**Six-axis robot arm on a floor track, for machine tending**

**Who and why**
- For manufacturers that run rows of small machines and load them by hand.
- One arm should serve several machines. The operator's own fitters keep it running.
- Planned volume: 200 units a year.

**Handling**
- Payload 11 kg, with its centre 50 mm ahead of the tool face.
- Reach 0.9 m from the first axis to the wrist centre.
- Base turns at least 160° each way, to serve both sides and the ends of the track.
- At least 200°/s at the three main joints and 350°/s at the wrist.
- Track travel at least 850 mm in normal running, at 1 m/s.

**Size and mass**
- Track no longer than 1.9 m overall.
- Complete unit no more than 190 kg, without track motor and tool.

**Interfaces**
- Tool face to ISO 9409-1-31.5-4-M5.
- The operator fits the track motor: 750 W with brake, 3,000 rpm, 2.4 N m (7.1 N m peak), 19 mm shaft, 95 mm pilot, four M8 on a 130 mm circle.
- The operator's cabinet holds all drives and gives a 325 V link and 24 V. The moving cable carrier is also theirs.
- Four 4 mm air lines and a five-core signal cable must reach the forearm, with nothing outside the arm to snag.

**Safety and environment**
- Dry indoor hall, guarded cell, IP40.
- With power off, the arm holds 324 N downward at the tool face in any pose. A person can free it by hand control.
- If control fails at full speed, the track and the three main joints stop mechanically.
- Joint positions survive a power cut.

**Repair**
- Motors and the drive parts that wear are changed on site with hand tools and a workshop hoist.
- The track's drive can be repaired with the arm in place.

---

**What the joints must carry**

I start with the arm stretched level. Two links of 425 mm, a 40 mm rise at the elbow and a shoulder 50 mm ahead of axis 1 put the wrist centre at 50 + 425 + √(425² + 40²) = 902 mm. The tool face lies 90 mm further on.

With its centre 50 mm beyond that face, the payload loads axis 2 with 11 × 9.81 × 0.99 = 107 N m. I estimate that the links add 120, so axis 2 must hold about 227 N m continuously. Axis 3 sees 61 from the payload and about 28 from the links. Axis 5 sees 15.

The 324 N case is a holding case. It gives 324 × 0.94 = 305 N m at axis 2, or about 425 with the links, and about 196 at axis 3.

**A track that can be repaired under the arm**

A rack would put the gearbox and servo on the carriage. The gearbox alone weighs 8.5 kg, and the motor would need another moving cable. A belt leaves both at the end of the track, so I choose an AT10 belt, 32 mm wide, on 20-tooth pulleys. One turn is 200 mm, so 1 m/s is 300 rpm, and a 10:1 planetary gearbox brings the motor to its 3,000 rpm. Before losses the thrust is 2.4 × 10 / 0.0318 = 750 N, and 2.23 kN at peak.

Both belt ends lie in one clamp, eleven teeth each, good for 2.6 kN. The clamp sits in a carrier that slides under a steel anchor on the carriage, and two M6 screws draw it home. The belt can therefore be clamped beside the carriage and changed with the arm in place.

For guidance I compare recirculating-ball rails with V wheels. Ball rails carry more, but want finer seats and better sealing. Wheels can be changed singly once an end housing is off and the carriage is run off the track, and three eccentric bushings reset the preload with a spanner from the side. I take six 75.4 mm wheels on hardened C45 rails and accept their lower capacity. I estimate 5.2 kN on the corner wheel at axis 2's peak torque, against 6.5 kN allowed axially. The rail's 45° flank adds about as much radially, against 14 kN, so together they reach 5.2/6.5 + 5.2/14 = 1.17 of the rating. The controller therefore limits axis 2 to 450 of its 568 N m. The load falls almost in proportion, to about 4.2 kN, and 4.2/6.5 + 4.2/14 = 0.95 of the rating. That is close for an estimate, so the load must be worked out before release, with the track accelerating as well.

The beam is a 160 × 80 × 8 steel tube on three pairs of feet at 645 mm pitch. Carriage, arm and payload, about 105 kg, bend one span by roughly 0.01 mm. The belt returns inside the tube. The rails sit on an aluminium extrusion 1,285 mm long, and both end housings are cut from a second one. At 200 units that is 257 m and 79 m a year, enough to justify two dies.

**Fitting the drives and the cables into the same joints**

Cables inside the arm need hollow joints. I put the gears on the left and the harness on the right. The harness rises through a 32 mm tube in axis 1, then passes through hollow trunnions at axes 2 and 3 and a 17 mm tube in axis 4. Saddles grip it between joints, so each span twists with one axis only.

Complete bought servomotors would be simpler, but one with a solid shaft would block the cables' way through axis 1. I buy frameless stators and rotors and build them into turned housings, in three sizes for six axes to limit spares. Strain-wave reducers bring their own crossed roller bearings.

- **Axes 1 and 2:** size 40, at 80:1 and 100:1, with the same 4.3 N m motor. Axis 2 is rated at 265 N m against the 227 needed. At 228°/s its input turns at 3,800 rpm, under the reducer's 4,000.
- **Axis 3:** size 32, rated 96 N m against 89. A coaxial motor, 87 mm long, would stand 55 mm out of the side cover, so it lies 205 mm down the arm behind a 36:30 belt.
- **Axes 4 to 6:** sizes 20, 20 and 17, all with the 0.42 N m motor. Axes 4 and 5 are belted; axis 6's motor is in line.

On the cable side each fork joint has a ball bearing that floats on its trunnion. A fixed one would fight the reducer's own bearing.

The brakes sit on the motor shafts. Axis 2 holds 6.5 × 100 = 650 N m, axis 3 2.5 × 120 = 300, and axes 4 and 5 0.5 × 80 = 40 each, against 29 from 324 N at 90 mm.

**Stopping more than a full turn**

A dog and a fixed lug of 40° each would leave axis 1 only 280°, or ±140°. So the dog pushes a loose slider round a channel in the base until the slider meets the lug. That gives ±181° to the stop. The slider is a polyurethane block between two steel shoes. I estimate 230 J from the stretched arm; over 22° of crush at 95 mm radius that is a mean force of 6.3 kN. A drive still pushing at its 519 N m peak would add about 200 J over the same angle and crush the block further. The motor's rotor comes on top: at 3,730 rpm its magnet ring alone brings 44 J. Block, shoes and dog must be worked out for all three, at least 470 J, and enlarged if they fail.

Axes 2 and 3 end on polyurethane bumpers in their forks. The lower arm is hollowed where the folded forearm rolls.

At the track's ends, carriage, arm and payload bring ½ × 105 × 1² = 52 J. Motor and gearbox add about 16, and a drive still pushing adds 2.23 kN × 25 mm = 56. The sum is 124 J, and each shock absorber takes 130. The drive's share of 72 J passes through the belt, at a mean of 72 / 0.025 = 2.9 kN, which is more than the clamp's 2.6 kN.

**Making 200 sets**

The six links are closed, curved hollows with bored seats. Milling them from solid would waste most of the block, and two hundred a year is few for metal dies. I sand cast them in A356, heat-treated to T6, with cores, 1.2° draft outside and mostly 2 mm of stock on machined faces. Thick reducer rings beside thin walls ask for chills and risers. The first lower arm should be sectioned.

The carriage's two plates and the belt anchor are milled, the shafts, gear hub and trunnions turned, and most lids and small plates laser cut. The felt holders that oil the rails are printed in PA12.

**Building it and taking it apart**

The track is built first, then the carriage, belt and gearbox, then the arm from the base up. Reducers 1, 2, 4 and 6 go into their castings before the next piece is joined to them. Those of axes 3 and 5 go in through the cheek once the next link stands in the fork. The joints' covers come last. Output dowels are pressed in on the bench, so their press force never passes through a reducer.

Encoder, brake and end shield come off a motor without breaking a bond. Motors 3 and 5 come out sideways under covers, motor 4 from the rear of the elbow, and motor 6 from the front. Motors 1 and 2 need the arm hoisted apart; a threaded M10 boss on the elbow takes the eye bolt.

Encoders count turns on a lithium cell while power is off. A guarded button on the base frees the arm's brakes. Freeing them all together could drop the arm on someone it has trapped, so a six-way selector beside the button picks one brake at a time: axis 1 can be swung aside while the others hold, and only axes 2 to 5 need the arm supported first.

The button needs 24 V; without it the brakes stay shut. Each arm therefore comes with a portable 24 V battery of 2 Ah, kept on its charger outside the guard. It plugs onto the marked supply socket in place of the cabinet's lead. The largest brake takes 14 W and the encoders 3 W, so 48 W h last more than two hours.

**Check against the brief**

- **Payload:** not yet sure. Axis 3 is tightest, at 89 of 96 N m on estimated link masses, so the parts beyond it must be weighed; motor heating is to be tested.
- **Reach:** met, 902 mm.
- **Base turn:** met, ±180°.
- **Joint speeds:** met by the drives' ratings, to be tested at full payload; the slowest main joint does 228°/s and the slowest wrist joint 415°/s.
- **Track:** met, 974 mm between limit switches, at 1 m/s.
- **Length:** met, 1,722 mm over the screw heads.
- **Mass:** met on estimate, 162.5 kg; a tally of the pieces comes nearer 171. To be weighed.
- **Interfaces:** met for tool face, track motor and supply. Four air lines and the signal cable end on the forearm.
- **Holding 324 N:** met by calculation at the brakes and within the reducers' peak torques; axis 3 is tightest, at 196 of 233 N m.
- **Freeing by hand:** met, one brake at a time; if the 24 V supply is dead, the portable battery must be plugged in first.
- **Mechanical stops:** provided on the track and axes 1 to 3, but not yet shown to be strong enough. The bumpers of axes 2 and 3 must also be worked out with rotor and drive torque included; then all are to be tested at full speed with the drives still pushing. Axes 4 to 6 rely on the controller.
- **Position after a power cut:** met by the cell on the arm's six axes; the track has a home switch.
- **IP40 and harness life:** to be tested.
- **Repair:** met, with some awkward jobs. The large drives need the hoist, and they and axis 4's motor, belt and reducer need the harness drawn back. A new reducer on axis 1 or 4 needs its cable tube bonded in. Guide wheels and felts need the carriage off the track. The track's belt, pulleys and gearbox come off with the arm in place.

Three weak spots remain. A crash at the track's end with the drive still pushing loads the belt clamp beyond its rating. The clamp needs more teeth, and the shock absorbers more capacity, since their 124 of 130 J rests on estimated masses. The guide wheels keep within their combined rating only while the controller limits axis 2's torque, and an emergency stop at full reach relies on their static reserve. Before the carriage is final, the maker's static ratings must be shown to cover that stop, at 650 N m from axis 2's brake, and a full-speed run onto axis 2's bumpers: I estimate 132 J, which over at most 14 mm of crush at 166 mm radius is a mean of about 1.6 kN m, before the motor's rotor and push are added. If they don't, the carriage needs more wheels; one more on each rail takes 77 of the 124 mm of travel to spare. If axis 3 overruns at full speed with the forearm at its worst roll, the forearm may graze the lower arm; the hollow there must be deepened or axis 3's bumpers made stiffer.

The model's carriage still has six guide wheels.

design.py (build123d, millimetres) builds the pieces and their assembly, and ends with product, the parts list, where each made piece names the folder of its shop programs. Its other words: bodies: what moves as one, the first standing still; joins: how the copies of a body hold; joints: a tree, each at 0 in the pose drawn; stops: copies that meet at the end of a range; couples: gears, screws, belts and cables; followers: pushed along until they touch; cables: drawn only; order: each copy with the way it comes from, and how far; show: about six seconds of the product at work; stands: false if it is held, hung or bolted down; mounted: what a wall, door or bench holds; yearly: how many are made in a year; spec: the ratings, loads, sizes and flows of such a product; drives: what moves each axis; tools: tool points with their payload. Part 1 of 6:

FILE: design.py
"""A six-axis arm of 0.9 m reach and 11 kg payload on a belt-driven V-rail track.

x runs along the forearm, y along the track (drive end at +y), z up. The arm's left side (+y) carries the gears, its right side the cables.
"""
import math
from bisect import bisect
from collections import defaultdict
from contextlib import contextmanager
from functools import cache
from itertools import accumulate
from types import SimpleNamespace as Sizes

from build123d import *


# ---------------------------------------------------------------- axes and links
ARM_FOOT = 172  # the arm's base face above the floor
SHOULDER_X, SHOULDER_Z = 50, 544
LOWER_ARM, ELBOW_RISE, FOREARM, WRIST = 425, 40, 425, 90
RANGES = {"track": [-1022, 52], "axis 1": [-180, 180], "axis 2": [-100, 130], "axis 3": [-210, 65], "axis 4": [-270, 270], "axis 5": [-130, 130], "axis 6": [-400, 400]}
OVERRUN = {"axis 1": 1, "axis 2": 1, "axis 3": 0.5}  # from the end of the working range to the hard stop; the track's range includes its buffers' strokes

# ---------------------------------------------------------------- shop sizes
PITCH = {2.5: 0.45, 3: 0.5, 4: 0.7, 5: 0.8, 6: 1, 8: 1.25, 10: 1.5, 12: 1.75, 16: 2, 20: 2.5}
CLEAR = {2.5: 2.9, 3: 3.4, 4: 4.5, 5: 5.5, 6: 6.6, 8: 9, 10: 11, 16: 18}
SINK = {3: 7, 4: 9, 5: 11, 6: 11, 8: 15, 10: 18}  # counterbores
CAP_HEAD = {2.5: (4.5, 2), 3: (5.5, 2.5), 4: (7, 3), 5: (8.5, 4), 6: (10, 5), 8: (13, 6), 10: (16, 8), 16: (24, 14)}  # ISO 4762: head, key
BUTTON_HEAD = {3: (5.7, 1.65, 2), 4: (7.6, 2.2, 2.5), 5: (9.5, 2.75, 3), 6: (10.5, 3.3, 4), 8: (14, 4.4, 5)}  # ISO 7380: head, height, key
HEXAGON_HEAD = {12: (18, 7.5)}  # ISO 4017: flats, height
WASHER = {4: (4.3, 9, 0.8), 5: (5.3, 10, 1)}  # ISO 7089: bore, outside, thickness; over the motor plates' slots
SUNK_HEAD, SUNK = 2.24, 0.1  # ISO 10642: the head in diameters, and how far it lies under the face
DRAFT, POCKET_DRAFT = 1.2, 2
STOCK, RIDGE = 2, 4  # machining stock on castings: on a face, and at the parting of a face that lies along the pull
PRINT = 20  # how far a core stands out of its casting
BLEND = 12  # where two bodies of a casting meet
LEAD_IN, EDGE = 0.5, 0.3  # chamfers: on bores, spigots and shaft ends; on other edges
SLIP, WIDE_SLIP, TIGHT = 0.04, 0.12, 0.02  # a pilot's play, up to 100 across and above, and a press fit's interference, on the diameter
BEARING_FIT, SMALL_FIT, SLIDING, GLUE = 0.008, 0.004, 0.01, 0.05  # on the diameter: a tight ring's interference, from bore 17 on and below; a floating ring's and a bonded seat's play
END_PLAY, TRUNNION_PLAY = 0.3, 0.5  # how far a trunnion's shoulder stands off its floating ring; a trunnion's play in its cheek
RUN = 0.05  # play a side inside bought units
LIP, SHOULDER = 1.5, 1.2  # what holds a bearing's outer and inner ring
GAP = 2  # between two links
DOWELS, DOWEL_PLAY = {3: 8, 5: 12, 6: 16, 10: 20}, 0.03  # ISO 2338: diameter and length; each is tight in one piece and slips into the other

# ---------------------------------------------------------------- strain-wave reducers
# z = 0 is the flange's face on the input side. rear, nose, out: where body, housing nose and output face end; hub: the input end. pin: the dowels that clock housing and output.
REDUCER_40 = Sizes(od=175, flange=14, pcd=158, count=12, screw=6, body=140, rear=-40, nose=24, out=30, out_d=118, out_pcd=88, out_count=12, out_screw=6,
                   bore=46, hub_d=64, hub=-48, hub_pcd=55, hub_count=6, hub_screw=4, teeth_d=102, pin=6)  # axes 1 and 2
REDUCER_32 = Sizes(od=115, flange=9, pcd=103, count=12, screw=5, body=90, rear=-16, nose=19, out=25, out_d=76, out_pcd=57, out_count=12, out_screw=5,
                   bore=0, hub_d=30, hub=-19, hub_pcd=20, hub_count=4, hub_screw=4, teeth_d=78, pin=5)  # axis 3
REDUCER_20 = Sizes(od=95, flange=8, pcd=84, count=12, screw=3, body=74, rear=-25.5, nose=14, out=19, out_d=62, out_pcd=46, out_count=8, out_screw=4,
                   bore=21, hub_d=34, hub=-31.5, hub_pcd=27.5, hub_count=6, hub_screw=3, teeth_d=51, pin=3)  # axis 4
REDUCER_20F = Sizes(od=80, flange=6, pcd=72, count=8, screw=3, body=64, rear=-3, nose=14, out=19, out_d=45, out_pcd=34, out_count=12, out_screw=3,
                    bore=0, hub_d=22, hub=-6, hub_pcd=14, hub_count=3, hub_screw=3, teeth_d=51, pin=3)  # axis 5
REDUCER_17 = Sizes(od=84, flange=7, pcd=74, count=12, screw=3, body=64, rear=-22, nose=9, out=12, out_d=54, out_pcd=47, out_count=6, out_screw=3,
                   bore=0, hub_d=18, hub=-19, hub_pcd=0, hub_count=0, hub_screw=0, teeth_d=43, pin=3)  # axis 6
SEAL, SEAL_LIP = 2, 0.3  # section of the outputs' seals, and how far each is pressed
SHAFT_SCREW = Sizes(d=3, long=8, web=2, room=6, plug=4)  # draws axis 6's input against a spacer on its motor's bearing, and is reached through a plug in the output
INPUT_SPACER, INPUT_SHIM = (8.05, 10, 3.5), (8.05, 14, 0.5)  # the shim is chosen to set the wave generator's depth


# ---------------------------------------------------------------- servo motors
def motor_sizes(**sizes):
    """z = 0 is the motor's front face; the levels behind it follow from the lengths of its parts."""
    m = Sizes(**sizes)
    m.stack_front = -m.front - 1 - (m.coils - m.stack) / 2
    m.stack_rear = m.stack_front - m.stack
    m.shield_front = -m.front - m.coils - 2
    m.housing_rear = m.shield_front - MOTOR_SPIGOT
    m.shield_rear = m.housing_rear - m.shield
    m.brake_rear = m.shield_rear - m.brake
    m.rear = m.brake_rear - m.encoder
    m.friction = m.shield_rear - FRICTION_BOSS
    m.ring_front = m.brake_rear - 1
    return m


MOTOR_SPIGOT, FRICTION_BOSS = 2, 1.5  # the boss on an end shield is the brake's counter face and centres it
AIR_GAP = 0.6
PLUG, PLUG_GRIP, SOCKET_HIGH = (12, 8, 7), 3, 4  # a power plug is long, wide and high
ENCODER_PLUG = Sizes(d=9, boss=6.5, high=7, reach=9)  # round, and over a boss: neither plug goes on the other's socket
# On a shaft's nose a screw and washer draw the keyed pulley against a spacer on the front bearing's inner ring.
# key: DIN 6885 A, with its middle and the depths of its seat and its keyway. spacer: outside and length. washer: outside and thickness. gap: from the shaft's end to the washer.
MEDIUM_NOSE = Sizes(key=(4, 4, 16), key_z=27, seat=2.5, way=1.8, spacer=(16, 17), washer=(20, 3), gap=2, screw=4, long=16, head="Cap screw", tap=14)
SMALL_NOSE = Sizes(key=(2, 2, 8), key_z=10, seat=1.2, way=1, spacer=(10, 6), washer=(12, 1.5), gap=0.5, screw=3, long=8, head="Button screw", tap=8)
RETAINER = Sizes(od=32, bore=13, thick=3, pcd=23, screw=3, long=8)  # clamps the small motor's front outer ring, which takes the thrust of axis 6's wave generator
# spring: the wave washer behind the rear bearing, outside, inside, sheet and fitted height. flats: across the shaft's two flats, on which the brake disc slides.
BIG = motor_sizes(od=138, pilot=120, front=8, stator=115, stator_bore=87, stack=25, coils=38, rim=2.8, rotor_bore=72, bearing=(45, 58, 7), bearing_name="6809", shield=8, tie=5, tie_pcd=127,
                  brake_d=110, brake=18, brake_bore=44, brake_screw=4, brake_pcd=102, encoder=10, shaft_out=0, shaft_bore=38, lead_r=51, lead_d=5.5, plug=(20, 12, 10),
                  plug_y=44, spring=(57.5, 51, 0.5, 2), flats=41.5, ring_bore=41, earth_d=2.2)
MEDIUM = motor_sizes(od=84, pilot=40, front=9, stator=70, stator_bore=51, stack=18, coils=28, rim=2, rotor_bore=40, bearing=(12, 28, 8), bearing_name="6001", shield=8, tie=4, tie_pcd=77,
                     brake_d=68, brake=28, brake_bore=10, brake_screw=3, brake_pcd=61, encoder=10, shaft_out=38, shaft_bore=0, lead_r=30, lead_d=4.5, plug=PLUG,
                     plug_y=7, spring=(27.6, 23, 0.3, 1.4), flats=7.5, ring_bore=7, earth_d=1.5, nose=MEDIUM_NOSE)
SMALL = motor_sizes(od=60, pilot=30, front=6, stator=50, stator_bore=35, stack=14, coils=22, rim=1.6, rotor_bore=26, bearing=(8, 16, 5), bearing_name="688", shield=4, tie=2.5, tie_pcd=55,
                    brake_d=46, brake=25, brake_bore=6, brake_screw=3, brake_pcd=40, encoder=10, shaft_out=15.5, shaft_bore=0, lead_r=20, lead_d=3.4, plug=PLUG,
                    plug_y=7, spring=(15.6, 12.8, 0.2, 0.9), flats=4.5, ring_bore=4, earth_d=1.5, nose=SMALL_NOSE)
DRUM, COLLAR = 35, 1  # the large shaft's length under its rotor, and the thickness of the other shafts' stop for the magnets
BRAKE_DISC, BRAKE_GAP, ENCODER_RING, LEAD_BUSH = 4, 0.2, 5, 0.55
SPRING_PRESS = 0.3  # how much higher than its room a wave washer is drawn
MOTOR_EARTH = Sizes(screw=3, inset=3.4, angle=160, turn=100)  # the lug on each end shield, beside the brake
FLAT = 0.5  # depth of the flat that keys an encoder's plug

# ---------------------------------------------------------------- toothed belts: pitch, width, back, land, tooth depth, groove widths
HTD3 = Sizes(pitch=3, width=6, back=0.8, land=0.38, depth=1.2, top=2.1, root=1.2)
HTD5 = Sizes(pitch=5, width=9, back=1.1, land=0.57, depth=2.1, top=3.4, root=2)
AT10 = Sizes(pitch=10, width=32, back=1.1, land=0.9, depth=2.5, top=7.4, root=5)
PULLEY_TEETH, AXIS_3_TEETH, AXIS_4_TEETH, TRACK_TEETH = 30, 36, 48, 20
PULLEY_3 = Sizes(belt=HTD5, wide=14, hub=10, hub_d=26, recess=2, web=7)
PULLEY_4 = Sizes(belt=HTD3, wide=9, hub=6.5, hub_d=18, recess=2.5, web=3)
PULLEY_5 = Sizes(belt=HTD3, wide=9, hub=5.5, hub_d=18, recess=1.5, web=4)
TRACK_PULLEY = Sizes(wide=39, hub=16)
CLAMP_HUB = Sizes(d=55, slit=1.5, screw=6, long=20, offset=20, seat=5)  # the slit hubs of the track's pulley and coupling
AXIS_3_CENTRES, AXIS_4_CENTRES, AXIS_5_CENTRES = 205, 53.3, 150  # belts of 575, 225 and 390

# ---------------------------------------------------------------- base (origin: middle of its foot)
BASE_SIDE, BASE_CORNER, BASE_FLANGE = 220, 18, 17
BASE_BOLTS, BASE_DOWEL_Y, BASE_DOWEL = 184, 100, 8
BASE_HIGH, BASE_R, BASE_TOP_R, BASE_WALL = 215, 103, 110, 7
BASE_SEAT, BASE_RING, BASE_FLOOR = 190, 20, 14  # axis 1's seat, its thickness, and the floor
BOX_REAR, BOX_HALF, BOX_HIGH, BOX_CORNER = -150, 78, 206, 32  # the connector box
REAR_COVER = Sizes(wide=160, high=174, z=118, corner=32, deep=21, wall=5)
REAR_SCREWS = [(0, 78), (-61, 68), (61, 68), (-71, 0), (71, 0), (-61, -68), (61, -68)]
ROUND_SOCKETS = [(-40, 47), (0, 48), (36, 48), (-34, 11), (-44, -36), (-34, -62), (0, -64), (34, -64)]
MAIN_SOCKET = Sizes(x=24, z=-8, wide=44, high=68, window=(32, 42), screws=(32, 54), tail=10)
SOCKET = Sizes(thread=12, flats=15, high=14, tail=9)
FITTING = Sizes(thread=5, flats=10, high=15, tail=10)
AIR_PLATE = Sizes(x=-128, z=109, wide=44, high=124, thick=5, screws=(36, 106), pitch=25, window=(20, 98))
BUTTON_X, BUTTON_Z, BUTTON_TAIL, BUTTON_GUARD = -127, 203, 22, 20
SELECTOR = Sizes(y=39, high=4, knob=18, top=18, spindle=6, deep=8, lead=4)  # beside the button, picks the one brake that it frees; lead: how far its two cables lie off its axis
FLOOR_LID = Sizes(x=-28, long=222, wide=128, thick=2, recess=5, rim=12)
BOARD = Sizes(x=-83.5, long=80, wide=96, thick=1.6, holes=(72, 86), stand=6)  # reached through the rear cover's opening
CELL_HOLDER = Sizes(x=6, y=29, holes=(23.2, -6), hole=2.6)  # for an AA cell, on the board
STANDOFF_D = {3: 4.2, 4: 7.1}
BASE_SADDLE_X = -36
EARTH = Sizes(screw=4, base=[(62, 34), (-62, 34)], swing=(46.5, -180), swing_y=-110, beam=(-300, 40))  # studs under the rear cover, in the swing's right cheek and in the beam's far side
LUG = Sizes(hole=4.3, ring=8.5, thick=0.8, neck=7.8, end=18.3, barrel=4.6)
MOTOR_LUG = Sizes(hole=3.2, ring=6, thick=0.8, neck=5, end=11, barrel=3.8)
SYNC = Sizes(y=-112, z=178, wide=64, high=36, thick=12, screws=46, bar=20, eye=12, tool=8, pin=5, pins=[(-12, -4), (12, -4)])  # axis 1's calibration block
# A steel dog under the swing pushes a slider round a channel in the base, up to the lug between the channel's ends; so axis 1 stops just beyond half a turn.
# The slider is a polyurethane buffer between two steel shoes, and takes the stretched arm's 230 J at full speed. lug, shoe and the dog's screws are angles
STOP_1 = Sizes(inner=88, outer=101.5, wall=102, deep=10, corner=4.5, play=0.15, lug=40, shoe=20, headroom=0.5)
STOP_DOG = Sizes(high=25, sunk=9, screw=6, long=35, screws=26)  # it spans the lug's angle
STOP_BUFFER = Sizes(inner=89, outer=100.5, lift=0.5, high=35)

# ---------------------------------------------------------------- forks (origin: the axis that each carries)
# A cheek is round about its axis (r) and has two corners (corner), spread apart and long below it; lean turns it. inner, web, left, right: faces in y.
# lug, boss: the radius of the metal round each cover screw, in the cheek and in its cover
# window: the cables' way through the right cheek. A motor passes the left one as far from the axis, on a line that is turned back by skew.
SWING = Sizes(z=0, r=93, long=196, spread=53, corner=61, lean=12.5, inner=100, web=114, left=140, right=140, wall=7, screw=5, lug=5.5, boss=7.5,
              screws=[(0, 85), (-85, -20), (85, -20), (-97, -135), (97, -135), (-55, -247), (55, -247)],
              gap=[(-172, -129), (14, -129), (112, -211), (112, 112), (-96, 112)], window=(0, -180, 80),
              room=[(-134, -137), (-149, -180), (-138, -213), (-110, -231), (0, -255), (35, -248), (60, -218), (64, -181), (11, -137)])
ARM = Sizes(z=LOWER_ARM, r=74, long=223, spread=27, corner=45, lean=3.3, inner=72, web=82, left=120, right=110, wall=6, screw=4, lug=4.5, boss=6.5,
            screws=[(0, 66), (-66, 0), (66, 0), (-65, -97), (65, -97), (-64, -194), (64, -194), (0, -260)],
            gap=[(-103, -214), (-45, -146), (24, -146), (76, -276), (94, -200), (94, 92), (-92, 92)], window=(0, -AXIS_3_CENTRES, 90), skew=2.5,
            room=[(-77, -193), (-79, -238), (-52, -261), (28, -263), (54, -238), (21, -152), (-42, -152)])
FORE = Sizes(z=0, r=50, long=232, spread=25, corner=30, lean=90, inner=44, web=52, left=58, right=58, wall=5, screw=3, lug=5, boss=5,
             screws=[(-34, 28), (34, 28), (-45.5, -76), (45.5, -76), (-47.5, -156), (47.5, -156), (0, -256)],
             gap=[(-66, -72), (66, -72), (66, 72), (-66, 72), (-86, 42), (-86, -42)], window=(0, -AXIS_5_CENTRES, 64), skew=0,
             room=[(-93, -45), (-93, 45), (-250, 49), (-250, -49)])
SWING_COVER = Sizes(high=18, lip=6, bevel=28, wall=4, seat=5)
ARM_COVER = Sizes(high=19, lip=8, bevel=18, wall=4, seat=7)
BELT_COVER = Sizes(high=20, lip=9, bevel=9, wall=3.5, seat=9)
BELT_COVER_TAIL = Sizes(start=-172, end=-196, high=11.5)  # lower behind the motor, to pass the lower arm's cheek
CABLE_COVER = Sizes(high=11, lip=4, bevel=9, wall=3.5, seat=4)

# Lofted bodies, as rows: along, from, to, half width, fullness (2 is an ellipse).
SWING_FOOT = BASE_HIGH + GAP - SHOULDER_Z
SWING_NECK = [(SWING_FOOT - RIDGE, -160, 60, 110, 2), (-300, -160, 60, 110, 2), (-255, -159, 60, 113, 2.4), (-215, -155, 58, 118, 3.2), (-175, -144, 52, 120, 4)]
SWING_FLOOR = 18
SWING_LID = Sizes(x=-60, long=138, wide=124, corner=30, thick=4, boss=(-28, 56, 4), screws=(104, 92), opening=104, z=-126)
ZERO_BOSS = Sizes(x=-90, z=-298, side=24, y=-114)  # axis 1's zero mark, with its twin on the left
# At an axis's zero a gauge pin drops through a cheek, under its cover, into the link. x and z from the axis
ZERO_2, ZERO_3, ZERO_5 = Sizes(x=80, z=-14, d=5, side=-1), Sizes(x=44, z=-48, d=5, side=1), Sizes(x=39, z=0, d=4, side=-1)
ZERO_NOTCH = Sizes(wide=4, deep=4, inward=3, angle_4=210, angle_6=105)  # a key lies across axis 4's two notches; axis 6's gauge reaches from the flange's pin hole to its notch
HORN = Sizes(wide=44, heel=113.5, tip=155, seat=-23, face=-43, thin=7, screw=6, screw_x=120, screws=24, long=30)  # under the elbow's nose, meets axis 3's front bumper
# Axes 2 and 3 end on polyurethane bumpers in the floors of their forks, which take 132 and 66 J at full speed. wall: the casting under each.
# strikes: x and z of where the link meets the rear and the front one, and the way that it faces there, from +x toward +z
BUMPER_2 = Sizes(axis="axis 2", long=90, wide=22, high=25, screw=5, screws=56, sleeve=6, screw_long=16, wall=18, tap=11.5, strikes=[(-83.8, 166, 180), (58.5, 138, 7.5)])
BUMPER_3 = Sizes(axis="axis 3", long=44, wide=24, high=20, screw=4, screws=24, sleeve=5, screw_long=12, wall=7, tap=8, strikes=[(123, 100.4, 90), (145, HORN.face, -90)])
BUMPER_PLAY, BUMPER_SIDE, CORBEL = 2, 5, 36  # round a bumper in its notch; the notch's walls; how far the corbel under the swing's rear bumper runs down
STRIKE_RIB = Sizes(thick=9, high=28)  # across the lower arm's neck, behind each place that strikes
# The lower arm is hollowed where the folded forearm rolls with its covers and fittings: (radius, x from axis 3), and axis 3's angles with its bumpers crushed
ROLL_ROOM = Sizes(profile=[(63, 100), (64, 133), (91, 180), (91, 300)], angles=(-214.5, 68), wall=5.5)
BARREL_R, BARREL_HALF, BARREL_WALL, BARREL_RING = 93, 98, 7, 20
GATE_PAD = (0, -110, 30)  # in the left cheek, where the lower arm is poured
ARM_NECK = [(15, -88, 86, 90, 4.5), (70, -86, 76, 81, 4.5), (115, -84, 62, 70, 4.2), (155, -84, 56, 70, 4.2), (215, -83, 50, 76, 4.5)]
ARM_PAD = Sizes(x=-87.5, thick=8, low=80, high=120, half=36)  # on the neck's back
PAD_RECESS = Sizes(wall=7, margin=5)  # cores the pad out from behind, to the neck's own wall
ARM_PLUG = Sizes(x=-40, y=-70.5, z=97, screw=5)  # closes a thread for the user's cable holder in the neck's right side
LIFTING = Sizes(x=14, z=100, seat=27, low=82, boss=26, screw=10, plug=16)  # for an eye bolt DIN 580 M10, in the elbow's top over the upright arm's centre of mass
ELBOW_REAR, ELBOW_NOSE, ELBOW_R, ELBOW_HALF, ELBOW_WALL = -88, 137, 72, 70, 5
ELBOW_BODY = [(ELBOW_REAR - RIDGE, -66, 98, 61, 3), (-25, -68, 102, 63, 3), (45, -63, 102, 63, 2.7), (80, -54, 101, 62, 2.4), (110, -33, 100, 60.5, 2.1), (ELBOW_NOSE + RIDGE, -20, 100, 60, 2)]
ELBOW_CAP = [(-118, -44, 66, 38, 2.6), (-113, -54, 79, 48, 2.7), (-103, -62, 91, 56, 2.9), (ELBOW_REAR + STOCK, -66.5, 98.5, 61.5, 3)]
ELBOW_SCREWS = [(y, z) for y in (-43, 43) for z in (-36, 68)]
ELBOW_SEAT, ELBOW_RING = 122, 14  # axis 4's seat
ELBOW_RUN = -42  # y of the harness where it enters the elbow
BRACKET = Sizes(screws=[(47, 46), (47, 20)], thick=4, edge=5.5)  # carries the elbow's saddle, seen from behind
BELT_LID = Sizes(x=90, y=65, z=30, wide=26, high=54, corner=8, thick=2, window=(18, 32), screws=44)  # on the elbow's left: axis 4's belt is led on and tensioned through it
FORE_REAR = ELBOW_NOSE + GAP - FOREARM
FORE_BODY = [(FORE_REAR - RIDGE, -60, 61, 60, 2), (-268, -60, 68, 57, 2.6), (-245, -59, 71, 54, 3.4), (-190, -52, 70.5, 50, 3.6), (-150, -46, 60, 46, 3.4), (-108, -40, 44, 40, 3)]
FORE_END_WALL, FORE_ROOT, ROOT_OPENING, ROOT_CAP = 10, -84, 60, 2
HUB_PLATE = Sizes(x=-216, z=68, long=76, wide=58, corner=12, thick=5, screws=(62, 44), opening=(52, 40))
HUB_AIR = [(x, y) for y in (9, -9) for x in (4, 22)]
HUB_SOCKET = (-13, 0)
TILT_R, TILT_HALF, TILT_BORE = 46, 42, 66
TILT_NOSE = 66
TILT_REAR, TILT_ROUND = -57, 18
TILT_BODY = [(39, TILT_REAR), (39, 35), (42, 50), (42, TILT_NOSE + RIDGE)]  # radius, x
TILT_PLUG = Sizes(x=40, r=40, angle=67, screw=3)

# Hollow trunnions and their bearings
TRUNNION_2 = Sizes(flange=150, thick=8, spigot=124, pcd=137, count=8, screw=6, bearing=(70, 90, 10), bore=58, web=SWING.web, inner=SWING.inner, end=BARREL_HALF)
TRUNNION_3 = Sizes(flange=100, thick=6, spigot=76, pcd=88, count=6, screw=5, bearing=(55, 72, 9), bore=45, web=ARM.web, inner=ARM.inner, end=ELBOW_HALF)
TRUNNION_5 = Sizes(flange=66, thick=3, spigot=48, pcd=57, count=4, screw=3, bearing=(35, 47, 7), bore=28, web=FORE.web - 2, inner=FORE.inner, end=TILT_HALF)
HUB_WALL, HUB_SCREWS, HUB_PIN = 12, 12, 6  # axis 2's gear hub
# The cable tubes slide into their reducers' outputs, where an anaerobic retaining compound bonds them, and run clear of the shafts round them
TUBE_1 = Sizes(od=36, bore=32, flange=49, thick=2, collar=16, edge=EDGE, long=160, seat=REDUCER_40.bore)
TUBE_4 = Sizes(od=20, bore=17, flange=24, thick=2, collar=12, edge=0.2, long=75, seat=REDUCER_20.bore)
HARNESS_GROMMET = Sizes(hole=32, bore=15, flange=37, thick=2, wall=4)  # grips the harness in the forearm
PLATE_3 = Sizes(wide=92, long=86, corner=8, thick=6, slots=(76, 68), screw=5, tap=11)
PLATE_4 = Sizes(thick=4, posts=[(-31, 0), (31, 0), (0, 31)], post=20, screw=4)
PLATE_5 = Sizes(wide=68, long=84, corner=8, thick=4, slots=(52, 66), screw=4, tap=8)
# Saddles grip the harness before and after each of axes 1 to 4; each bore is that of the lines in it, laid close
SADDLE = Sizes(y=-110, high=26, bore=20, wide=12, foot=3, screws=44)  # in the base and the swing's cheek
LOW_SADDLE = Sizes(x=32, high=12, bore=20, wide=12, foot=3, screws=34)  # on axis 2's encoder
SMALL_SADDLE = Sizes(high=26, bore=16.5, wide=12, foot=3, screws=44)  # in the lower arm's cheek and the elbow
COUPLER = Sizes(x=-100, long=32, high=10, z=7, tab=17, thick=2)  # axis 6's two leads unplug under the wrist's cable cover
LEAD_BAND = Sizes(wide=5, thick=1.2, x=26.5)  # holds them on their motor
POWER = {1: 6, 2: 6, 3: 5, 4: 4.5, 5: 4.5, 6: 4.5}  # each motor's cable: three phases, earth and two brake cores
SIGNAL, HOSE, USER_CABLE, EARTH_WIRE = 3.5, 4, 4.5, 3
TENSION, MOTOR_ROOM = 2, 2  # a motor plate's travel to either side, and what its milled window leaves round the motor at the ends of that
# ISO 9409-1-31.5-4-M5
TOOL_FLANGE = Sizes(rim=40, recess=20, pcd=31.5, screw=5, pin=5, foot=6, foot_d=56, sink=(6, 3.2), spigot=2)

# ---------------------------------------------------------------- track (origin: on the floor under axis 1, as drawn)
BEAM = Sizes(wide=160, high=80, wall=8, corner=12, start=-1222, end=178, lift=1)  # it hangs in its feet by as much as is milled off its top
FOOT = Sizes(wide=76, out=77, high=72, wall=7, rib=6, first=123, pitch=645, screws=[(y, z) for y in (-17, 17) for z in (25, 53)], anchors=[(-48, -17), (-48, 17)])
TRACK = Sizes(start=-1140, end=145, half=72, flange=8, web=36, channel=20.5, floor=96, top=115.5, screw_x=45, first=-5, pitch=180, count=7, stock=0.5, register=3)
RAIL = Sizes(long=640, wide=27, thick=11, rebate=1.5, land=0.8, screws=12, pitch=54, stagger=10)  # size 4 V rail, 90 degrees; the two sides' joints are staggered
RAIL_Z = TRACK.top - RAIL.rebate + RAIL.thick / 2
RAIL_TIP = TRACK.channel + RAIL.wide
RAIL_SINK = 6.3
RAIL_SCREW_X = TRACK.web - 6
HOUSING = Sizes(wide=132, high=122, z=80, corner=6, void=(88, 94), groove=(94, 30), keel=(28, 35), screw_x=54, sink=9, end_screws=(110, 98), end_plate=12)
IDLER_NOSE, IDLER_END, DRIVE_NOSE, DRIVE_END = -1141, -1392, 146, 290
IDLER_SCREW_Y, DRIVE_SCREW_Y = -1188, 160
DRIVE_STEP = Sizes(long=25, top=95)  # the drive housing's nose is cut down to two lugs, over which the carriage runs into its buffer
IDLER_Y, DRIVE_Y = -1286, 234  # the pulleys' axes
YOKE = Sizes(front=20, base=38, rear=66, gap=47, play=0.3)
# A buffer takes 130 J. At 1 m/s carriage, arm and payload bring 52 J, gearbox and servo 16 J, and a drive that pushes on at peak torque 56 J
BUFFER = Sizes(thread=20, pitch=1.5, threaded=30, body=17.5, long=85, flats=24, collar=6, rod=8, stroke=25, z=128)
DRIVE_BEARING, IDLER_BEARING = (20, 42, 12), (17, 35, 10)
DRIVE_CAP = Sizes(d=64, thick=6, spigot=3, pcd=53, bore=34)
SHIM = (20.1, 28, 0.5)  # behind each drive bearing, chosen to take up the extrusion's width
DRIVE_SHAFT = Sizes(seat=25, end=125, key=(8, 7, 28), end_key=(6, 6, 25))
COUPLING = Sizes(hub=30, spider=18, start=95)
COUPLING_HOUSING = Sizes(side=110, corner=10, long=69, screws=(88, 42), sink=10)  # its screws hold it to the drive housing's near wall, from inside
BLANKING_PLUG = Sizes(flange=18, thick=1, long=8, wall=2.5, squeeze=0.4)  # closes the holes in the far wall through which they are reached
ADAPTER = Sizes(side=120, corner=10, long=65, pcd=90, pilot=70, screws=92, sink=9, bore=58, spigot=3)
GEARBOX = Sizes(flange=128, thick=20, body=116, waist=90, bell=130, long=146, motor_side=134, motor_long=46, shaft=(25, 57), ratio=10,
                pilot=5, core=35, carrier=70, stage=76, motor_pilot=95, motor_pcd=130, motor_shaft=19, flange_pcd=110, flange_first=35, flange_sink=14)
WHEEL = Sizes(d=75.4, wide=25, bore=22, race=34, shim=1, x=79.5, pitch=77, play=0.05)  # size 4 XL V wheel; preloaded by the eccentrics, drawn with play
BUSHING = Sizes(flats=30, head=10.5, bore=12.2, offset=1, spigot=18, pilot=2.5, screw=12)  # its head lies under the wheel, where a spanner reaches it from the side
WHEEL_PLATE = Sizes(wide=240, long=236, thick=14, screws=(80, 150), dowel_y=50, notch=(32, 5))
ARM_PLATE = Sizes(rear=-260, front=120, long=232, thick=25, corner=10, sink=9)
CARRIAGE_Z = ARM_FOOT - ARM_PLATE.thick - WHEEL_PLATE.thick
WIPER = Sizes(inner=34, outer=109, low=104, thick=11, y=112.5, screws=(56, 104), felt=(37, 52, 5), clear=0.8)
FELT_PRESS = 0.7  # how far the rail's V presses into each felt
# The belt's ends lie in one toothed clamp, which is screwed into the carrier from the sides. The carrier slides under the anchor, and two screws in its head draw it home
ANCHOR = Sizes(wide=38, drop=15, screws=(-30, 30, 70, 96), sink=9)
CARRIER = Sizes(wide=39, long=226, low=98, roof=112.9, head=36, play=0.1, screws=24)
CLAMP = Sizes(wide=32.3, low=99, teeth=22, screws=4, pitch=60, screw_z=103.5)
FLAG = Sizes(y=-52, long=60, thick=5, low=87, high=60, reach=30, screws=36)
SWITCH_PLATE = Sizes(long=78, low=38, high=85, thick=12, screws=56, ys=(-1039, -90, -5))  # limit, home, limit: each limit cuts the drive 25 before its buffer is touched
SWITCH = Sizes(long=40, high=26, thick=12, shift=-15, top=85, screws=20)
GROMMET = Sizes(z=26, hole=9, bore=5, flange=12, thick=1.5, wall=BEAM.wall)
SWITCH_SOCKET = (-250, 40)  # in the beam's far side: y, z


# ================================================================ planes, patterns and outlines
def top(z, x=0, y=0):
    return Plane((x, y, z), x_dir=(1, 0, 0), z_dir=(0, 0, 1))


def bottom(z, x=0, y=0):
    return Plane((x, y, z), x_dir=(1, 0, 0), z_dir=(0, 0, -1))


def left(y, x=0, z=0):
    return Plane((x, y, z), x_dir=(-1, 0, 0), z_dir=(0, 1, 0))


def right(y, x=0, z=0):
    return Plane((x, y, z), x_dir=(1, 0, 0), z_dir=(0, -1, 0))


def front(x, y=0, z=0):
    return Plane((x, y, z), x_dir=(0, 1, 0), z_dir=(1, 0, 0))


def rear(x, y=0, z=0):
    return Plane((x, y, z), x_dir=(0, -1, 0), z_dir=(-1, 0, 0))


def cheek_plane(fork, y):
    """The plane across a fork at y, looking outward, turned with its cheeks."""
    return Plane(Pos(0, 0, fork.z) * Rot(0, fork.lean, 0) * (left(y) if y > 0 else right(y)).location)


def slip(d):
    return SLIP if d <= 100 else WIDE_SLIP


def ring(pcd, count, first=0):
    turns = [math.radians(first + 360 * k / count) for k in range(count)]
    return [(pcd / 2 * math.cos(t), pcd / 2 * math.sin(t)) for t in turns]


def corners(across, along, x=0, y=0):
    return [(x + i * across / 2, y + j * along / 2) for i, j in ((1, 1), (-1, 1), (-1, -1), (1, -1))]


def row(count, pitch):
    return [(k - (count - 1) / 2) * pitch for k in range(count)]


def spots(plane, points):
    return [plane.location * Pos(x, y) for x, y in points]


def outline(points, radius=0):
    with BuildSketch() as sketch:
        Polygon(*points, align=None)
        if radius:
            fillet(sketch.vertices(), radius)
    face = sketch.face()
    return face if face.normal_at().Z > 0 else -face


def oblong(across, along, radius, x=0, y=0):
    return outline(corners(across, along, x, y), radius)


def octagon(across, along, corner):
    with BuildSketch() as sketch:
        Rectangle(across, along)
        chamfer(sketch.vertices(), corner)
    return sketch.face()


def disc(d, x=0, y=0):
    return Face(Wire.make_circle(d / 2, top(0, x, y)))


def slot(long, wide, x=0, y=0, angle=0):
    with BuildSketch() as sketch:
        with Locations((x, y)):
            SlotOverall(long, wide, rotation=angle)
    return sketch.face()


def polar(r, angle):
    return ring(2 * r, 1, angle)[0]


def hull(rounds):
    """The outline stretched round circles (x, y, radius), listed anticlockwise."""
    rounds = [(Vector(x, y), r) for x, y, r in rounds]
    normals = [math.atan2((b - a).Y, (b - a).X) - math.acos((p - q) / (b - a).length) for (a, p), (b, q) in zip(rounds, rounds[1:] + rounds[:1])]
    on = lambda k, t: rounds[k][0] + Vector(math.cos(t), math.sin(t)) * rounds[k][1]
    edges = []
    for k, t in enumerate(normals):
        s = normals[k - 1]
        edges += [Edge.make_three_point_arc(on(k, s), on(k, s + (t - s) % math.tau / 2), on(k, t)), Edge.make_line(on(k, t), on((k + 1) % len(rounds), t))]
    return Face(Wire(edges))


def broken(points):
    """A half section from (radius, z) points; a third number chamfers that corner."""
    out = []
    for a, p, b in zip(points[-1:] + points[:-1], points, points[1:] + points[:1]):
        here = Vector(*p[:2])
        out += [here + (Vector(*q[:2]) - here).normalized() * p[2] for q in (a, b)] if len(p) > 2 else [here]
    return [(round(v.X, 4), round(v.Y, 4)) for v in out]


def pierced(face, *holes):
    return Face(face.outer_wire(), [h.outer_wire() for h in holes])


def discs(d, points):
    return [disc(d, x, y) for x, y in points]


def hexagon(flats):
    return outline(ring(flats / math.cos(math.pi / 6), 6))


def half_section(points, radius=0):
    face = outline(broken(points))
    if radius:
        face = face.fillet_2d(radius, [v for v in face.vertices() if v.X > 1e-6])
    return Plane.XZ * face


def round_solid(points, plane=Plane.XY, radius=0):
    return plane * Solid.revolve(half_section(points, radius), 360, Axis.Z)


def tube(bore, od, z0, z1, plane=Plane.XY, edge=0):
    rim = (edge,) if edge else ()
    return round_solid([(bore / 2, z0), (od / 2, z0, *rim), (od / 2, z1, *rim), (bore / 2, z1)], plane)


def prism(face, z0, z1, plane=Plane.XY):
    return plane.offset(z0) * Solid.extrude(face, (0, 0, z1 - z0))


def drafted(plane, face, height, angle=DRAFT, edge=0):
    """A prism that narrows away from its plane, with its far edges rounded."""
    with BuildPart() as part:
        extrude(face, amount=height, dir=(0, 0, 1))
        draft([f for f in part.faces() if f.bounding_box().size.Z > height / 2], Plane.XY, angle)
        if edge:
            fillet(part.faces().sort_by(Axis.Z)[-1].edges(), edge)
    return plane * part.solid()


def both_ways(face, to_left, to_right, edge=0):
    """A prism of an outline in x and z, drafted both ways from the parting at y = 0."""
    return drafted(left(0), face.mirror(Plane.YZ), to_left, edge=edge).fuse(drafted(right(0), face, to_right, edge=edge))


def lean_in(height):
    return height * math.tan(math.radians(DRAFT))


def loft_section(x, y0, y1, half, n):
    """A full oval across x, from y0 to y1 and half to each side of the parting, from which both halves lean in."""
    y, reach, lean, edges = (y0 + y1) / 2, (y1 - y0) / 2, 1.3 * lean_in(half), []
    turns = [k * math.pi / 400 for k in range(401)]
    rise = [abs(math.sin(t)) ** (2 / n) if 0 < k < 400 else 0 for k, t in enumerate(turns)]
    for high in (half, -half):
        fine = [Vector(x, y + (reach - lean * r) * math.copysign(abs(math.cos(t)) ** (2 / n), math.cos(t)), high * r) for t, r in zip(turns, rise)]
        run = [0, *accumulate((b - a).length for a, b in zip(fine, fine[1:]))]
        steps = [(bisect(run, s := run[-1] * k / 12) - 1, s) for k in range(1, 12)]
        points = [fine[0], *(fine[i] + (fine[i + 1] - fine[i]) * ((s - run[i]) / (run[i + 1] - run[i])) for i, s in steps), fine[-1]]
        ways = [Vector(0, -lean, way * high).normalized() * (run[-1] / 12) for way in (1, -1)]
        edges.append(Edge.make_spline(points, ways, parameters=list(range(13)), scale=False))
    return Wire(edges)


def even(rows, count=12):
    """Rows at even steps, on curves that pass through the given ones and never overshoot them."""
    steps = [math.hypot(b[0] - a[0], max(abs(v - u) for u, v in zip(a[1:4], b[1:4]))) for a, b in zip(rows, rows[1:])]
    rates = [[(v - u) / h for u, v in zip(a, b)] for a, b, h in zip(rows, rows[1:], steps)]
    slopes = [rates[0], *([2 * p * q / (p + q) if p * q > 0 else 0 for p, q in zip(a, b)] for a, b in zip(rates, rates[1:])), rates[-1]]
    for i in range(count):
        s, k = i * sum(steps) / (count - 1), 0
        while k < len(steps) - 1 and s > steps[k]:
            s, k = s - steps[k], k + 1
        t, h = s / steps[k], steps[k]
        yield [(1 + 2 * t) * (1 - t) ** 2 * a + t * (1 - t) ** 2 * h * p + t * t * (3 - 2 * t) * b + t * t * (t - 1) * h * q for a, b, p, q in zip(rows[k], rows[k + 1], slopes[k], slopes[k + 1])]


UPRIGHT, LYING = Plane((0, 0, 0), x_dir=(0, 0, 1), z_dir=(0, 1, 0)), Plane.XZ


def lofted(rows, plane, wall=0, start=None, end=None):
    """A smooth body through rows; with a wall, the room in it, which may start and end elsewhere."""
    rows = [(x, a + wall, b - wall, half - wall, n) for x, a, b, half, n in rows]
    rows[0] = (rows[0][0] if start is None else start, *rows[0][1:])
    rows[-1] = (rows[-1][0] if end is None else end, *rows[-1][1:])
    return Solid.make_loft([plane * loft_section(*r) for r in even(rows)])


# ================================================================ machined features
# Each is cut from the piece being built and noted in CUTS, in the order in which the shop cuts it. A plane looks out of the metal.
CUTS, BATCHES = [], []
EVERYWHERE = 3000  # wider than any piece


def note(kind, plane, tools, **sizes):
    CUTS.append(Sizes(kind=kind, plane=plane, **sizes))
    if BATCHES:
        BATCHES[-1].extend(tools)
    elif tools:
        add(tools, mode=Mode.SUBTRACT)


@contextmanager
def machining():
    """Cuts all the features inside it from a casting at once."""
    BATCHES.append([])
    yield
    add(BATCHES.pop(), mode=Mode.SUBTRACT)


def turned(points):
    """Revolves a half section about z."""
    revolve(half_section(points), Axis.Z)
    note("turn", Plane.XY, [], points=broken(points))


def lasered(face, thick):
    """A blank of sheet, with the holes that the laser cuts."""
    extrude(face, amount=thick, dir=(0, 0, 1))
    note("sheet", Plane.XY, [], face=face, thick=thick)


def profiled(face, thick, z=0):
    """A blank whose outline is milled from a block."""
    extrude(Pos(0, 0, z) * face, amount=thick, dir=(0, 0, 1))
    note("island", top(z + thick), [], area=face, depth=thick + 0.5)


def faced(plane, area=None, stock=STOCK + 3):
    """A flat face: all the way across, or over one area."""
    note("face", plane, [plane * Solid.extrude(area or oblong(EVERYWHERE, EVERYWHERE, 0), (0, 0, stock))], area=area, stock=stock)


def bored(plane, d, depth, points=((0, 0),), cored=0, fit=False, above=0, lead=None):
    """A round seat with a flat floor. cored: the hole that is there before; above: metal over the plane that it clears too."""
    lead = (LEAD_IN if fit else 0) if lead is None else lead
    mouth = [(d / 2, -lead), (d / 2 + lead, 0)] if lead else []
    tool = round_solid([(0, -depth), (d / 2, -depth), *mouth, (d / 2 + lead, above + 0.01), (0, above + 0.01)])
    note("bore", plane, [at * tool for at in spots(plane, points)], d=d, depth=depth, points=points, cored=cored, fit=fit, above=above, lead=lead)


def line_bored(plane, d, depth):
    """Two seats in line, bored through both walls from one side."""
    tool = round_solid([(0, -depth - 1), (d / 2, -depth - 1), (d / 2, -LEAD_IN), (d / 2 + LEAD_IN, 0), (0, 0)])
    note("line", plane, [plane * tool], d=d, depth=depth + 1, points=[(0, 0)])


def chamfered(plane, d):
    """The lead-in of a bore that was cut from its other end."""
    note("lead", plane, [round_solid([(0, -LEAD_IN), (d / 2, -LEAD_IN), (d / 2 + LEAD_IN, 0), (0, 0)], plane)], d=d, points=[(0, 0)])


def back_faced(plane, d, depth, hole, points=((0, 0),), stock=STOCK + 1):
    """A seat for screw heads on the far side of a wall, cut through its hole."""
    tool = round_solid([(0, -depth), (d / 2, -depth), (d / 2, -depth - stock), (0, -depth - stock)])
    note("back", plane, [at * tool for at in spots(plane, points)], d=d, depth=depth, hole=hole, points=points, stock=stock)


def drill_point(d):
    return d / 2 / math.tan(math.radians(59))


def drilled(plane, points, d, depth, above=0, ream=False):
    """Holes at full size to depth, ending in the drill's point."""
    pilot, deeper = (round(d - (0.2 if d < 13 else 0.5), 1), 1.5) if ream else (d, 0)
    step = [(pilot / 2, -depth - deeper), (pilot / 2, -depth)] if ream else []
    tool = round_solid([(0, -depth - deeper - drill_point(pilot)), *step, (d / 2, -depth), (d / 2, above + 0.01), (0, above + 0.01)])
    note("ream" if ream else "drill", plane, [at * tool for at in spots(plane, points)], d=d, depth=depth, points=points, above=above, pilot=pilot, deeper=deeper)


def countersunk(plane, points, d, depth):
    """Clearance holes for screws of diameter d, with 90 degree seats."""
    hole, sink = CLEAR[d], round(SUNK_HEAD * d + 2 * SUNK, 2)
    tool = round_solid([(0, -depth - drill_point(hole)), (hole / 2, -depth), (hole / 2, (hole - sink) / 2), (sink / 2, 0), (sink / 2, 0.01), (0, 0.01)])
    note("sink", plane, [at * tool for at in spots(plane, points)], d=hole, depth=depth, points=points, pilot=hole, deeper=0, sink=sink)


def tapped(plane, points, d, depth, through=False, pitch=None):
    """Threads, plain at their major diameter; a blind one is drilled three pitches deeper."""
    pitch = pitch or PITCH[d]
    core = round(d - pitch + 0.001, 1)
    depth += 2 * pitch * through
    deep = depth + (1.6 if through else 3) * pitch
    tool = round_solid([(0, -deep - drill_point(core)), (core / 2, -deep), (core / 2, -depth), (d / 2, -depth), (d / 2, 0.01), (0, 0.01)])
    note("tap", plane, [at * tool for at in spots(plane, points)], d=d, depth=depth, points=points, pitch=pitch, core=core, deep=deep)


def dowelled(plane, points, d, tight=True, depth=None):
    """Reamed holes in which dowels are tight, or into which they slip."""
    drilled(plane, points, d if tight else d + DOWEL_PLAY, depth or DOWELS[d] / 2 + (not tight), ream=True)


def keyseated(plane, wide, long, depth):
    """A keyseat with round ends, along y."""
    area = slot(long, wide, angle=90)
    note("keyseat", plane, [plane.offset(-depth) * Solid.extrude(area, (0, 0, depth + 0.1))], area=area, wide=wide, long=long, depth=depth)


def pocketed(plane, area, depth, through=False, above=0):
    note("pocket", plane, [plane.offset(-depth) * Solid.extrude(area, (0, 0, depth + above + 0.01))], area=area, depth=depth, through=through, above=above)


def bevelled(plane, x, size, long):
    """A ground 45 degree flank on the edge that runs along y at x."""
    note("bevel", plane, [prism(outline([(x - size, 0), (x, -size), (x, 0)]), -long / 2, long / 2, Plane(plane.location * right(0).location))], x=x, size=size, long=long)


def cleared(plane, keep, depth):
    """Takes away all that lies outside an outline, to depth."""
    note("island", plane, [plane.offset(-depth) * Solid.extrude(Face(oblong(EVERYWHERE, EVERYWHERE, 0).outer_wire(), [keep.outer_wire()]), (0, 0, depth))], area=keep, depth=depth)


# ================================================================ forks and their covers
def cheek(fork, inset=0):
    return hull([(0, 0, fork.r - inset), (-fork.spread, -fork.long, fork.corner - inset), (fork.spread, -fork.long, fork.corner - inset)])


def leaning(fork, inset=0):
    return cheek(fork, inset).rotate(Axis.Z, -fork.lean)


def scalloped(face, points, boss, radius):
    """An outline that gives way to screw bosses."""
    with BuildSketch() as sketch:
        add(face)
        smooth = [Vector(v) for v in sketch.vertices()]
        with Locations(*points):
            Circle(boss, mode=Mode.SUBTRACT)
        sharp = [v for v in sketch.vertices() if all((Vector(v) - p).length > 1e-4 for p in smooth) and abs(face.outer_wire().distance_to(v)) < 1e-4]
        fillet(sharp, radius)
    return sketch.face()


def fork_block(fork):
    """The fork before its gap is taken out."""
    return Pos(0, 0, fork.z) * both_ways(leaning(fork, -lean_in(fork.right)), fork.left + STOCK, fork.right + STOCK)


def fork_gap(fork):
    return Pos(0, 0, fork.z) * both_ways(outline(fork.gap, 12), fork.inner, fork.inner, edge=5 if fork.inner > 50 else 2)


def fork_room(fork, half):
    """The hollow between the cheeks, under the gap's floor."""
    return Pos(0, 0, fork.z) * both_ways(outline(fork.room, 12), half, half, edge=4)

def cheek_pocket(fork, y, pads):
    """The hollow of one cheek. pads: (x, y, diameter) of what stands up from its web to be machined."""
    rim, floor = abs(y) + STOCK, fork.web - STOCK
    into = Plane(cheek_plane(fork, math.copysign(rim, y)).location * Rot(0, 180, 0))
    pocket = drafted(into, scalloped(cheek(fork, fork.wall), fork.screws, fork.lug, 5), rim - floor, POCKET_DRAFT, 2.5)
    web = cheek_plane(fork, math.copysign(floor - 1, y))
    return pocket.cut(*[drafted(web, disc(d, u, v), 2 * STOCK + 1, 10) for u, v, d in pads])


def cored_hole(plane, x, y, d, start, end):
    """A core along the pull, from start to end off its plane."""
    return drafted(plane.offset(start), disc(d, x, y), end - start, POCKET_DRAFT)


def cheek_rim(fork, y):
    faced(cheek_plane(fork, y))
    tapped(cheek_plane(fork, y), fork.screws, fork.screw, 3 * fork.screw)


def flange_screws(t, count=None):
    return ring(t.pcd, count or t.count, 180 / (count or t.count))


def housing_pin(r, hand=1):
    """The dowel between a reducer's first two screws; hand is -1 where it is seen from the other side."""
    return [polar(r.pcd / 2, hand * 180 / r.count)]


def output_pin(r, hand=1, first=0):
    return [polar(r.out_pcd / 2, first + hand * 180 / r.out_count)]


def zero_hole(zero, y, depth, z=0, above=0):
    plane = (left if zero.side > 0 else right)(zero.side * y, zero.x, z + zero.z)
    drilled(plane, [(0, 0)], zero.d, depth, above, ream=True)


def zero_notch(plane, r, angle):
    n = ZERO_NOTCH
    pocketed(plane, slot(2 * n.wide + n.inward, n.wide, *polar(r + n.wide - n.inward / 2, angle), angle), n.deep)


def travel(joint):
    """A joint's range from stop to stop."""
    low, high = RANGES[joint]
    return [low - OVERRUN.get(joint, 0), high + OVERRUN.get(joint, 0)]


def bumper_seats(fork, b):
    """The link touches each of a fork's two bumpers at one end of its travel. A seat's x runs along the axis."""
    return [Plane(Pos(0, 0, fork.z) * Rot(0, end, 0) * Pos(x, 0, z) * Rot(0, -way, 0) * rear(b.high).location) for end, (x, z, way) in zip(travel(b.axis), b.strikes)]


def bumper_screws(b):
    return [(x, 0) for x in row(2, b.screws)]


def round_bumper(b, margin):
    return oblong(b.long + 2 * margin, b.wide + 2 * margin, 3 + margin)


def bumper_notch(seat, b):
    """The room of a bumper where it lies under the floor of the fork's gap."""
    return drafted(seat.offset(b.high + PRINT / 2).reverse(), round_bumper(b, BUMPER_PLAY + lean_in(b.high)), b.high + PRINT / 2)


def bumper_backing(seat, b):
    """The metal under a bumper and round its notch."""
    return drafted(seat.offset(b.high).reverse(), round_bumper(b, BUMPER_PLAY + BUMPER_SIDE + lean_in(b.high)), b.high + b.wall, edge=6.5)


def bumper_threads(fork, b):
    for seat in bumper_seats(fork, b):
        tapped(seat, bumper_screws(b), b.screw, b.tap, through=b.tap > b.wall)


def trunnion_seat(fork, t, side, count=None):
    seat = cheek_plane(fork, side * t.web)
    bored(seat, t.flange + 1, 0, cored=t.spigot - 2 * STOCK, above=2 * STOCK + 1)
    bored(seat, t.spigot, t.web - t.inner + 1, cored=t.spigot - 2 * STOCK - 2, fit=True)
    tapped(seat, flange_screws(t, count), t.screw, t.web - t.inner, through=True)


def saddle_screws():
    return [(x, SADDLE.y) for x in row(2, SADDLE.screws)]


def saddle_seat(fork):
    tapped(cheek_plane(fork, STOCK - fork.web), saddle_screws(), 4, fork.web - fork.inner, through=True)


def reducer_seat(fork, r):
    """Takes a flat reducer from outside the left cheek."""
    seat = cheek_plane(fork, fork.web)
    bored(seat, r.od + 1, 0, cored=r.body - 2 * STOCK, above=2 * STOCK + 4)
    bored(seat, r.body, fork.web - fork.inner + 1, cored=r.body - 2 * STOCK - 2, fit=True)
    tapped(seat, ring(r.pcd, r.count), r.screw, fork.web - fork.inner, through=True)
    dowelled(seat, housing_pin(r, -1), r.pin)


def motor_place(fork):
    """On the left cheek's plane; y points to the fork's axis."""
    return Rot(0, 0, fork.skew) * Pos(*fork.window[:2])


def motor_slots(fork, plate):
    return [tuple((motor_place(fork) * Pos(x, y)).position)[:2] for x, y in corners(*plate.slots)]


def motor_window_core(fork, m, start, end):
    return cored_hole(cheek_plane(fork, start), *tuple(motor_place(fork).position)[:2], m.od + 2 * (MOTOR_ROOM - STOCK), 0, end - start)


def motor_seat(fork, plate, m):
    seat, window = cheek_plane(fork, fork.web), m.od + 2 * MOTOR_ROOM
    pocketed(seat, motor_place(fork) * oblong(plate.wide + 1, plate.long + 2 * TENSION + 1, plate.corner), 0, above=STOCK + 3)
    pocketed(seat, motor_place(fork) * slot(window + 2 * TENSION, window, angle=90), fork.web - fork.inner + 1, through=True)
    tapped(seat, motor_slots(fork, plate), plate.screw, plate.tap, through=True)


def dish(face, high, lip, bevel, edge):
    with BuildPart() as part:
        extrude(face, amount=high, dir=(0, 0, 1), taper=POCKET_DRAFT)
        crown = part.faces().sort_by(Axis.Z)[-1]
        chamfer(crown.edges(), bevel, high - lip, reference=crown)
        fillet([e for e in part.edges() if e.bounding_box().min.Z > 1 and e.bounding_box().size.Z < 1e-3], edge)
    return part.solid()


def tailed(solid, c, wall=0):
    """Lowers the rear end of the wrist's belt cover."""
    t, far = BELT_COVER_TAIL, -FORE.long - 2 * FORE.corner
    step = outline([(t.start, c.high - wall), (t.start, 2 * c.high), (far, 2 * c.high), (far, t.high - wall), (t.end, t.high - wall)])
    return solid.cut(prism(step, -2 * FORE.r, 2 * FORE.r, front(0))) if c is BELT_COVER else solid


def cover_skin(fork, c):
    return tailed(Pos(0, 0, -STOCK) * dish(cheek(fork), c.high + STOCK, c.lip + STOCK, c.bevel, 5), c)


def cover_core(room, rim, screws, boss, high):
    """The hollow of a cover, round its screw bosses, on a print of the rim's outline."""
    with BuildPart() as core:
        add(room)
        add([drafted(bottom(high, x, y), boss, high + STOCK + 1, POCKET_DRAFT) for x, y in screws], mode=Mode.SUBTRACT)
        add(drafted(bottom(-STOCK), rim.mirror(Plane.XZ), PRINT / 2, 5))
    return core.part


def cover_cores(fork, c):
    room = tailed(Pos(0, 0, -STOCK) * dish(cheek(fork, c.wall), c.high + STOCK - c.wall, c.lip + STOCK - 2, c.bevel - 2, 3), c, c.wall)
    return [cover_core(room, cheek(fork, c.wall), fork.screws, disc(2 * fork.boss + 2), c.high)]


def make_cover(fork, c):
    with BuildPart() as part, machining():
        add(cast(cover_skin(fork, c), cover_cores(fork, c)))
        faced(bottom(0))
        bored(top(c.seat), SINK[fork.screw], 0, fork.screws, above=c.high - c.seat)
        drilled(top(c.seat), fork.screws, CLEAR[fork.screw], c.seat + 0.5)
    return part.part


def make_swing_cover():
    return make_cover(SWING, SWING_COVER)


def make_arm_cover():
    return make_cover(ARM, ARM_COVER)


def make_wrist_belt_cover():
    return make_cover(FORE, BELT_COVER)


def make_wrist_cable_cover():
    return make_cover(FORE, CABLE_COVER)


# ================================================================ links
# Each link is a skin less its cores; a core runs out of the skin as its prints.
def cast(skin, cores):
    with BuildPart() as part:
        add(skin)
        for core in cores:
            add(core, mode=Mode.SUBTRACT)
    return part.part


def blend(part, first, second, radius):
    """Rounds the seam in which two bodies of the piece being built meet."""
    on = lambda solid, edge: all(solid.shell().distance_to(edge @ t) < 0.02 for t in (0.3, 0.7))
    fillet([e for e in part.edges() if on(first, e) and on(second, e)], radius)


def ridged(at, way):
    """Gives the end of the piece being built its draft both ways from the parting."""
    wedge = outline([(0, 0), (-lean_in(200), 200), (20, 200), (20, -200), (-lean_in(200), -200)])
    add(prism(wedge, -400, 400, Plane(at, x_dir=way, z_dir=Vector(way).cross(Vector(0, 1, 0)))), mode=Mode.SUBTRACT)


def side_core(plane, d, start, end, x=0, y=0):
    """A round core that lies in the parting."""
    return round_solid([(0, start), (d / 2, start), (d / 2, end), (0, end)], Plane(plane.location * Pos(x, y)))


def across(points, radius=0):
    """A solid of revolution about y, from (radius, y) points."""
    return round_solid(points, left(0), radius)


def barrel(r, half):
    return across([(0, -half), (r - lean_in(half), -half), (r, 0), (r - lean_in(half), half), (0, half)])


def rounded_box(x0, x1, z0, z1, radius):
    return oblong(x1 - x0, z1 - z0, radius, (x0 + x1) / 2, (z0 + z1) / 2)


# ---------------------------------------------------------------- base
@cache
def base_skin():
    half, top_z = BASE_SIDE / 2, BASE_HIGH + RIDGE
    with BuildPart() as part:
        add(both_ways(rounded_box(-half - 8, half + 8, -STOCK - 3, BASE_FLANGE + 4, 3), half + 8, half + 8) & Solid.extrude(Pos(0, 0, -20) * base_outline(), (0, 0, 60)))
        add(round_solid([(0, 5), (BASE_R, 5), (BASE_R, 140), (BASE_TOP_R, 175), (BASE_TOP_R, top_z), (0, top_z)]))
        fillet([e for e in part.edges().filter_by(GeomType.CIRCLE) if 100 < e.arc_center.Z < 200], 80)
        add(both_ways(outline([(BOX_REAR - 2 * STOCK, -STOCK - 1), (-40, -STOCK - 1), (-40, BOX_HIGH), (BOX_REAR - 2 * STOCK, BOX_HIGH)]), BOX_HALF, BOX_HALF) & box_trim())
        ridged((0, 0, top_z - 0.1), (0, 0, 1))
        add(drafted(right(-BOX_HALF + 10, AIR_PLATE.x, AIR_PLATE.z), oblong(AIR_PLATE.wide + 2, AIR_PLATE.high + 2, 6), 12 + STOCK, 3))
        add(drafted(right(-BASE_R + 10, 0, SYNC.z), oblong(SYNC.wide + 3, SYNC.high + 3, 6), STOCK - SYNC.y - BASE_R + 10, 3))
    return part.part
